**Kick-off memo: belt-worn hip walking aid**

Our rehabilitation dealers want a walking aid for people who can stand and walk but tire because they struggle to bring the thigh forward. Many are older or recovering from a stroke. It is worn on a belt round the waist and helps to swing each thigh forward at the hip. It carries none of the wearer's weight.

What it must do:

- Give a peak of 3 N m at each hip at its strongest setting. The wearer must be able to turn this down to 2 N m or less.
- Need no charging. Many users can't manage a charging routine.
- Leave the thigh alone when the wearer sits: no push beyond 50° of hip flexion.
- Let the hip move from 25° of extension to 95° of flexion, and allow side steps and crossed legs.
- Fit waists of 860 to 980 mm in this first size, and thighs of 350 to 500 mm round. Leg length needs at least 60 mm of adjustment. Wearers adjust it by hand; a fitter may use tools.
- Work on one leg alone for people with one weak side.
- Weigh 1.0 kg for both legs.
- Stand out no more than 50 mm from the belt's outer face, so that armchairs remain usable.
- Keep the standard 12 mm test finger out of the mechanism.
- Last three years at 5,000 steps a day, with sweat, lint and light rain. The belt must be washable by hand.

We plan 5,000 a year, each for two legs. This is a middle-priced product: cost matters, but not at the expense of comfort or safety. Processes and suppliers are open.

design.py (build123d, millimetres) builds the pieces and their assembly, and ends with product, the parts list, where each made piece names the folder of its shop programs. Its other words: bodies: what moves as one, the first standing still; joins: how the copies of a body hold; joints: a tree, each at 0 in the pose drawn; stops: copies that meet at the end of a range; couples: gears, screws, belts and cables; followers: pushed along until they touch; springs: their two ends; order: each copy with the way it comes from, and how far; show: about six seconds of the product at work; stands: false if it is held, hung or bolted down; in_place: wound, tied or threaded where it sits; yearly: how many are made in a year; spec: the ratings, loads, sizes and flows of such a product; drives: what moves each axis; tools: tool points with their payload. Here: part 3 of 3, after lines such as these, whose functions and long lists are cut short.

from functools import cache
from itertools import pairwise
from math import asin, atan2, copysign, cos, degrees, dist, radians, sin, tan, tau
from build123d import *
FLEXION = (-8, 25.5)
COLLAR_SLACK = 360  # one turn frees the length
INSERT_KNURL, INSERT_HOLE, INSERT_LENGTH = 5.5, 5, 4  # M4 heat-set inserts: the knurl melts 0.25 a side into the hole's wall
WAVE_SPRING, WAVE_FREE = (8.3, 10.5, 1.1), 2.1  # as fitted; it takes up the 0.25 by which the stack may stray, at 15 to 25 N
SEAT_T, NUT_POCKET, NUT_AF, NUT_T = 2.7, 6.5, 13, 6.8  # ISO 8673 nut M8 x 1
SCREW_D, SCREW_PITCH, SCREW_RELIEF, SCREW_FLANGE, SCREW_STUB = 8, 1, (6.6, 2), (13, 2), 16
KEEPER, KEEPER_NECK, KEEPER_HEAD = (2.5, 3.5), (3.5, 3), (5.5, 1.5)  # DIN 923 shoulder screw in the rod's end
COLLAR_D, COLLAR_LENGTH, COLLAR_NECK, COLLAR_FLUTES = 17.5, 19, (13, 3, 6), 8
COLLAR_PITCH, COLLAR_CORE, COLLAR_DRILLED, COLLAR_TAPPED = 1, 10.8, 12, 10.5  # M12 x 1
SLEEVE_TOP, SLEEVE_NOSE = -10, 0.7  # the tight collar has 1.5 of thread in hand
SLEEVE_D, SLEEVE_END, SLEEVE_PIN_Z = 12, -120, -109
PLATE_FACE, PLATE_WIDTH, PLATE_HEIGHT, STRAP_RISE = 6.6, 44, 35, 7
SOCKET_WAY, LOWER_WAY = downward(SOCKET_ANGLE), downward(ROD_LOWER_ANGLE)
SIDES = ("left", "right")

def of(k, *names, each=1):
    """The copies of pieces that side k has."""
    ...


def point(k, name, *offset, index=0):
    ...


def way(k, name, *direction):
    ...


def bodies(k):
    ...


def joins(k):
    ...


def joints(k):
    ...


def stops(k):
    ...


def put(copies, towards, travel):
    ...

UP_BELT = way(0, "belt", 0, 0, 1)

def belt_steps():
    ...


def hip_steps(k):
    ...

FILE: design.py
def leg_steps(k):
    side, down = SIDES[k], way(k, "collar", 0, 0, -1)
    return [
        {"group": f"{side} link", "steps": [
            {"put": of(k, "Rod")},
            put(of(k, "Keeper plug"), way(k, "keeper", 0, 0, 1), 10),
            put(of(k, "Piston plug"), down, 15),
            put(of(k, "Rod keeper"), way(k, "keeper", 0, 0, 1), 10),
            put(of(k, "Collar"), down, 80),
            put(of(k, "Sleeve bush"), down, 80),
            put(of(k, "Piston"), down, 15),
            put(of(k, "Piston screw"), down, 20),
            put(of(k, "Sleeve"), down, 90),
        ]},
        put([f"@{side} link"], way(k, "rod", *SOCKET_WAY), 35),
        put(of(k, "Socket pin"), way(k, "socket pin", 0, 0, 1), 15),
        put(of(k, "Thigh plate"), way(k, "cuff", 1, 0, 0), 25),
        put(of(k, "Hinge pin"), [0, 1, 0], 25),
        {"group": f"{side} band", "steps": [
            {"put": of(k, "Thigh strap")},
            put(of(k, "Thigh pad"), way(k, "cuff", 0, 0, 1), 45),
            put(of(k, "Hook tab"), way(k, "cuff", 0, 0, 1), 30),
        ]},
        {"put": [f"@{side} band"], "in_place": "threaded"},  # the outer end is box-stitched once it is round its bar
    ]


def made(name, material, finish, **more):
    return {name: {"folder": name.lower().replace(" ", "_"), "material": material, "finish": finish, **more}}


def thread(male, d, pitch, z0, z1):
    return {"male": male, "d": d, "pitch": pitch, "from": [0, 0, z0], "to": [0, 0, z1]}


def stride(left, right, seconds, **more):
    """Both hips to these angles of flexion."""
    return {"move": {"left hip": left - FLEXION[0], "right hip": right - FLEXION[1], **{name.replace("_", " ").replace("length", "length.slide"): v for name, v in more.items()}}, "seconds": seconds}


BLACK, CLOTH = "#1c1c1e plastic", "#242426 fabric"

product = {
    "name": "Hip swing walking aid",
    "yearly": 5000,
    "pieces": {
        **made("Belt shell", "fabric", CLOTH),
        **made("Belt pad", "foam", "#303032 foam"),
        **made("Belt lining", "fabric", CLOTH),
        "Binding": {"bought": "nylon binding tape 25 mm", "material": "fabric", "finish": "#19191b fabric"},
        **made("Stiffener", "PP", "white plastic", flexible=True),
        **made("Ribbed panel", "TPU", "#27292a plastic"),
        **made("Ribbed panel right", "TPU", "#27292a plastic"),
        **made("Front strap", "fabric", CLOTH),
        **made("Back strap", "fabric", CLOTH),
        "Buckle socket": {"bought": "dual-adjust side-release buckle 30 mm", "material": "acetal (POM)", "finish": BLACK},
        "Buckle tongue": {"bought": "dual-adjust side-release buckle 30 mm", "material": "acetal (POM)", "finish": BLACK},
        **made("Clip", "acetal (POM)", BLACK),
        **made("Clip key", "acetal (POM)", BLACK),
        "Hanger pin": {"bought": "coiled spring pin ISO 8751 3x40", "material": "stainless spring steel 301", "finish": "stainless steel"},
        **made("Hanger left", "aluminium 5052-H32", "#2c2c2e anodised aluminium"),
        **made("Hanger right", "aluminium 5052-H32", "#2c2c2e anodised aluminium"),
        **made("Hip cushion", "foam", "#303032 foam"),
        "Pod screw": {"bought": "ISO7380 M4x6 with locking patch"},
        "Insert": {"bought": f"INSERT M4x4 with a knurl of {INSERT_KNURL}"},
        **made("Chassis left", "PA6-GF30", BLACK),
        **made("Chassis right", "PA6-GF30", BLACK),
        **made("Cover", "ABS", "#d3aca4 paint"),
        "Cover screw": {"bought": "TAPPING 2.5x10"},
        **made("Bridge", "PA6-GF30", BLACK),
        "Bridge screw": {"bought": "TAPPING 2.5x10"},
        **made("Shroud", "PP", BLACK),
        "Shroud screw": {"bought": "TAPPING 2.5x6"},
        **made("Bumper", "TPU", "#c9a23a plastic"),
        **made("Pivot shaft", "stainless steel 303", "stainless steel"),
        "Pivot screw": {"bought": "ISO7380 M4x8 with locking patch"},
        "Large washer": {"bought": "large washer ISO 7093 M4", "material": "mild steel S235", "finish": "zinc steel"},
        "Tip screw": {"bought": "ISO7380 M4x8 with locking patch"},
        "Pivot inner ring": {"bought": "flanged ball bearing F688-2RS", "material": "bearing steel 100Cr6", "finish": "steel"},
        "Pivot outer ring": {"bought": "flanged ball bearing F688-2RS", "material": "bearing steel 100Cr6", "finish": "steel"},
        "Wave spring": {"bought": f"three-turn wave spring {WAVE_SPRING[0]} x {WAVE_SPRING[1]}, {WAVE_FREE} high when free, 20 N at {WAVE_SPRING[2]}", "material": "stainless spring steel 301", "finish": "stainless steel"},
        **made("Arm left", "aluminium A380", "#151516 paint"),
        **made("Arm right", "aluminium A380", "#151516 paint"),
        **made("Cam", "sintered steel", "blackened steel"),
        "Cam screw": {"bought": "ISO7380 M3x10 with locking patch"},
        **made("Guide", "acetal (POM)", "white plastic"),
        "Roller inner ring": {"bought": "sealed ball bearing 624-2RS", "material": "bearing steel 100Cr6", "finish": "steel"},
        "Roller outer ring": {"bought": "sealed ball bearing 624-2RS", "material": "bearing steel 100Cr6", "finish": "steel"},
        "Roller axle": {"bought": "countersunk-head knurled pin 4x16", "material": "stainless steel 303", "finish": "stainless steel"},
        **made("Spring", "spring steel", "blackened steel"),
        **made("Spring seat", "PA6-GF30", BLACK),
        "Preload nut": {"bought": "hexagon nut ISO 8673 M8x1 left hand", "material": "brass C360", "finish": "brass", "threads": [thread(False, SCREW_D, SCREW_PITCH, 0, NUT_T)]},
        **made("Preload screw", "free-cutting steel 11SMnPb30", "zinc steel"),
        "Thrust washer": {"bought": "ISO7089 M8"},
        **made("Knob", "PA6-GF30", BLACK),
        "Knob screw": {"bought": "ISO7380 M3x8 with locking patch"},
        "Socket bush": {"bought": "self-lubricating polymer bush 6x8x10, bore D11", "material": "PA6", "finish": "dark grey plastic"},
        **made("Sleeve bush", "acetal (POM)", "white plastic"),
        **made("Rod left", "alloy steel 42CrMo4", "#3a322e nickel"),
        **made("Rod right", "alloy steel 42CrMo4", "#3a322e nickel"),
        **made("Keeper plug", "stainless steel 303", "stainless steel"),
        **made("Piston plug", "stainless steel 303", "stainless steel"),
        "Rod keeper": {"bought": "shoulder screw DIN 923 M2.5x3 with locking patch", "material": "stainless steel 303", "finish": "stainless steel", "threads": [thread(True, KEEPER[0], 0.45, 0, -KEEPER[1])]},
        "Socket pin": {"bought": "spring pin ISO 8752 2x8", "material": "stainless spring steel 301", "finish": "stainless steel"},
        **made("Piston", "acetal (POM)", "white plastic"),
        "Piston screw": {"bought": "ISO7380 M3x10 with locking patch"},
        **made("Collar", "acetal (POM)", BLACK, threads=[thread(False, SLEEVE_D, COLLAR_PITCH, -COLLAR_LENGTH, COLLAR_TAPPED - COLLAR_LENGTH)]),
        **made("Sleeve", "PA6-GF30", BLACK, threads=[thread(True, SLEEVE_D, COLLAR_PITCH, SLEEVE_TOP, -COLLAR_LENGTH - 1.5 * COLLAR_PITCH)]),
        "Hinge pin": {"bought": "countersunk-head knurled pin 4x12", "material": "stainless steel 303", "finish": "stainless steel"},
        **made("Thigh plate", "PA6", BLACK),
        **made("Thigh strap", "fabric", "#87878a fabric"),
        "Hook tab": {"bought": "sew-on hook tape 20 mm", "material": "fabric", "finish": "#87878a fabric"},
        **made("Thigh pad", "foam", "#19191b foam"),
    },
    "bodies": {"belt": ["Belt shell-1"], **bodies(0), **bodies(1)},
    "joins": [
        ["Belt lining-1", "Belt pad-1", "sew"], ["Binding-1", "Belt shell-1", "sew"], ["Binding-1", "Belt lining-1", "sew"], ["Back strap-1", "Belt shell-1", "sew"],
        *joins(0), *joins(1),
    ],
    "joints": joints(0) + joints(1),
    "stops": stops(0) + stops(1),
    "followers": [{"joint": f"{SIDES[k]} follower", "between": of(k, "Roller outer ring", "Cam"), "toward": -1} for k in range(2)],
    "couples": [{"follows": f"{SIDES[k]} preload", "drive": f"{SIDES[k]} knob", "ratio": SCREW_PITCH / 360, "left": True, "between": of(k, "Preload nut", "Preload screw")} for k in range(2)],
    "springs": [{"copy": of(k, "Spring")[0], "from": [f"{SIDES[k]} guide", point(k, "spring")], "to": [f"{SIDES[k]} seat", point(k, "seat")]} for k in range(2)],
    "order": [
        {"group": "belt", "steps": belt_steps()},
        *hip_steps(0), *hip_steps(1),
        {"put": ["Buckle socket-1", "Buckle tongue-1"]},
        {"put": ["@belt"], "in_place": "threaded"},  # the straps go through the buckle's ladder locks
        *(put([f"@{SIDES[k]} hanger"], way(k, "pod", 0, 0, 1), 60) for k in range(2)),
        put([key for k in range(2) for key in of(k, "Clip key", each=2)], UP_BELT, 60),
        *leg_steps(0), *leg_steps(1),
    ],
    "show": [
        stride(*FLEXION, 0.4, left_collar=COLLAR_SLACK, right_collar=COLLAR_SLACK),
        stride(*FLEXION, 0.6, left_length=-24, right_length=-16, left_knob=1080),
        stride(*FLEXION, 0.4, left_collar=0, right_collar=0),
        stride(30, -22, 0.8, left_tilt=-4, right_tilt=6),
        stride(-22, 30, 0.8, left_tilt=4, right_tilt=0),
        stride(70, -12, 1, left_tilt=-12, right_tilt=5),
        stride(0, 0, 0.8, left_tilt=0, left_swivel=25, right_swivel=-8),
        stride(-10, 65, 0.9, right_tilt=-10, left_swivel=0, right_swivel=0),
        stride(*FLEXION, 0.7, right_tilt=0),
    ],
    "stands": False,  # it is worn
    "drives": [],  # it has no motor: the stance leg loads the spring
    "tools": [{"on": of(k, "Thigh plate")[0], "at": point(k, "cuff", PLATE_FACE, 0, 0), "payload_kg": 0} for k in range(2)],  # the cuffs carry no weight
    "spec": {
        "grams": 1000,
        "loads": [load for k in range(2) for load in (
            {"joint": f"{SIDES[k]} hip", "newton_metres": 3},
            {"joint": f"{SIDES[k]} knob", "newton_metres": 1.5},  # forced against its stop
            {"on": of(k, "Thigh plate")[0], "newtons": 9, "way": way(k, "cuff", 1, 0, 0), "at": point(k, "cuff", PLATE_FACE, 0, 0)})],
    },
}
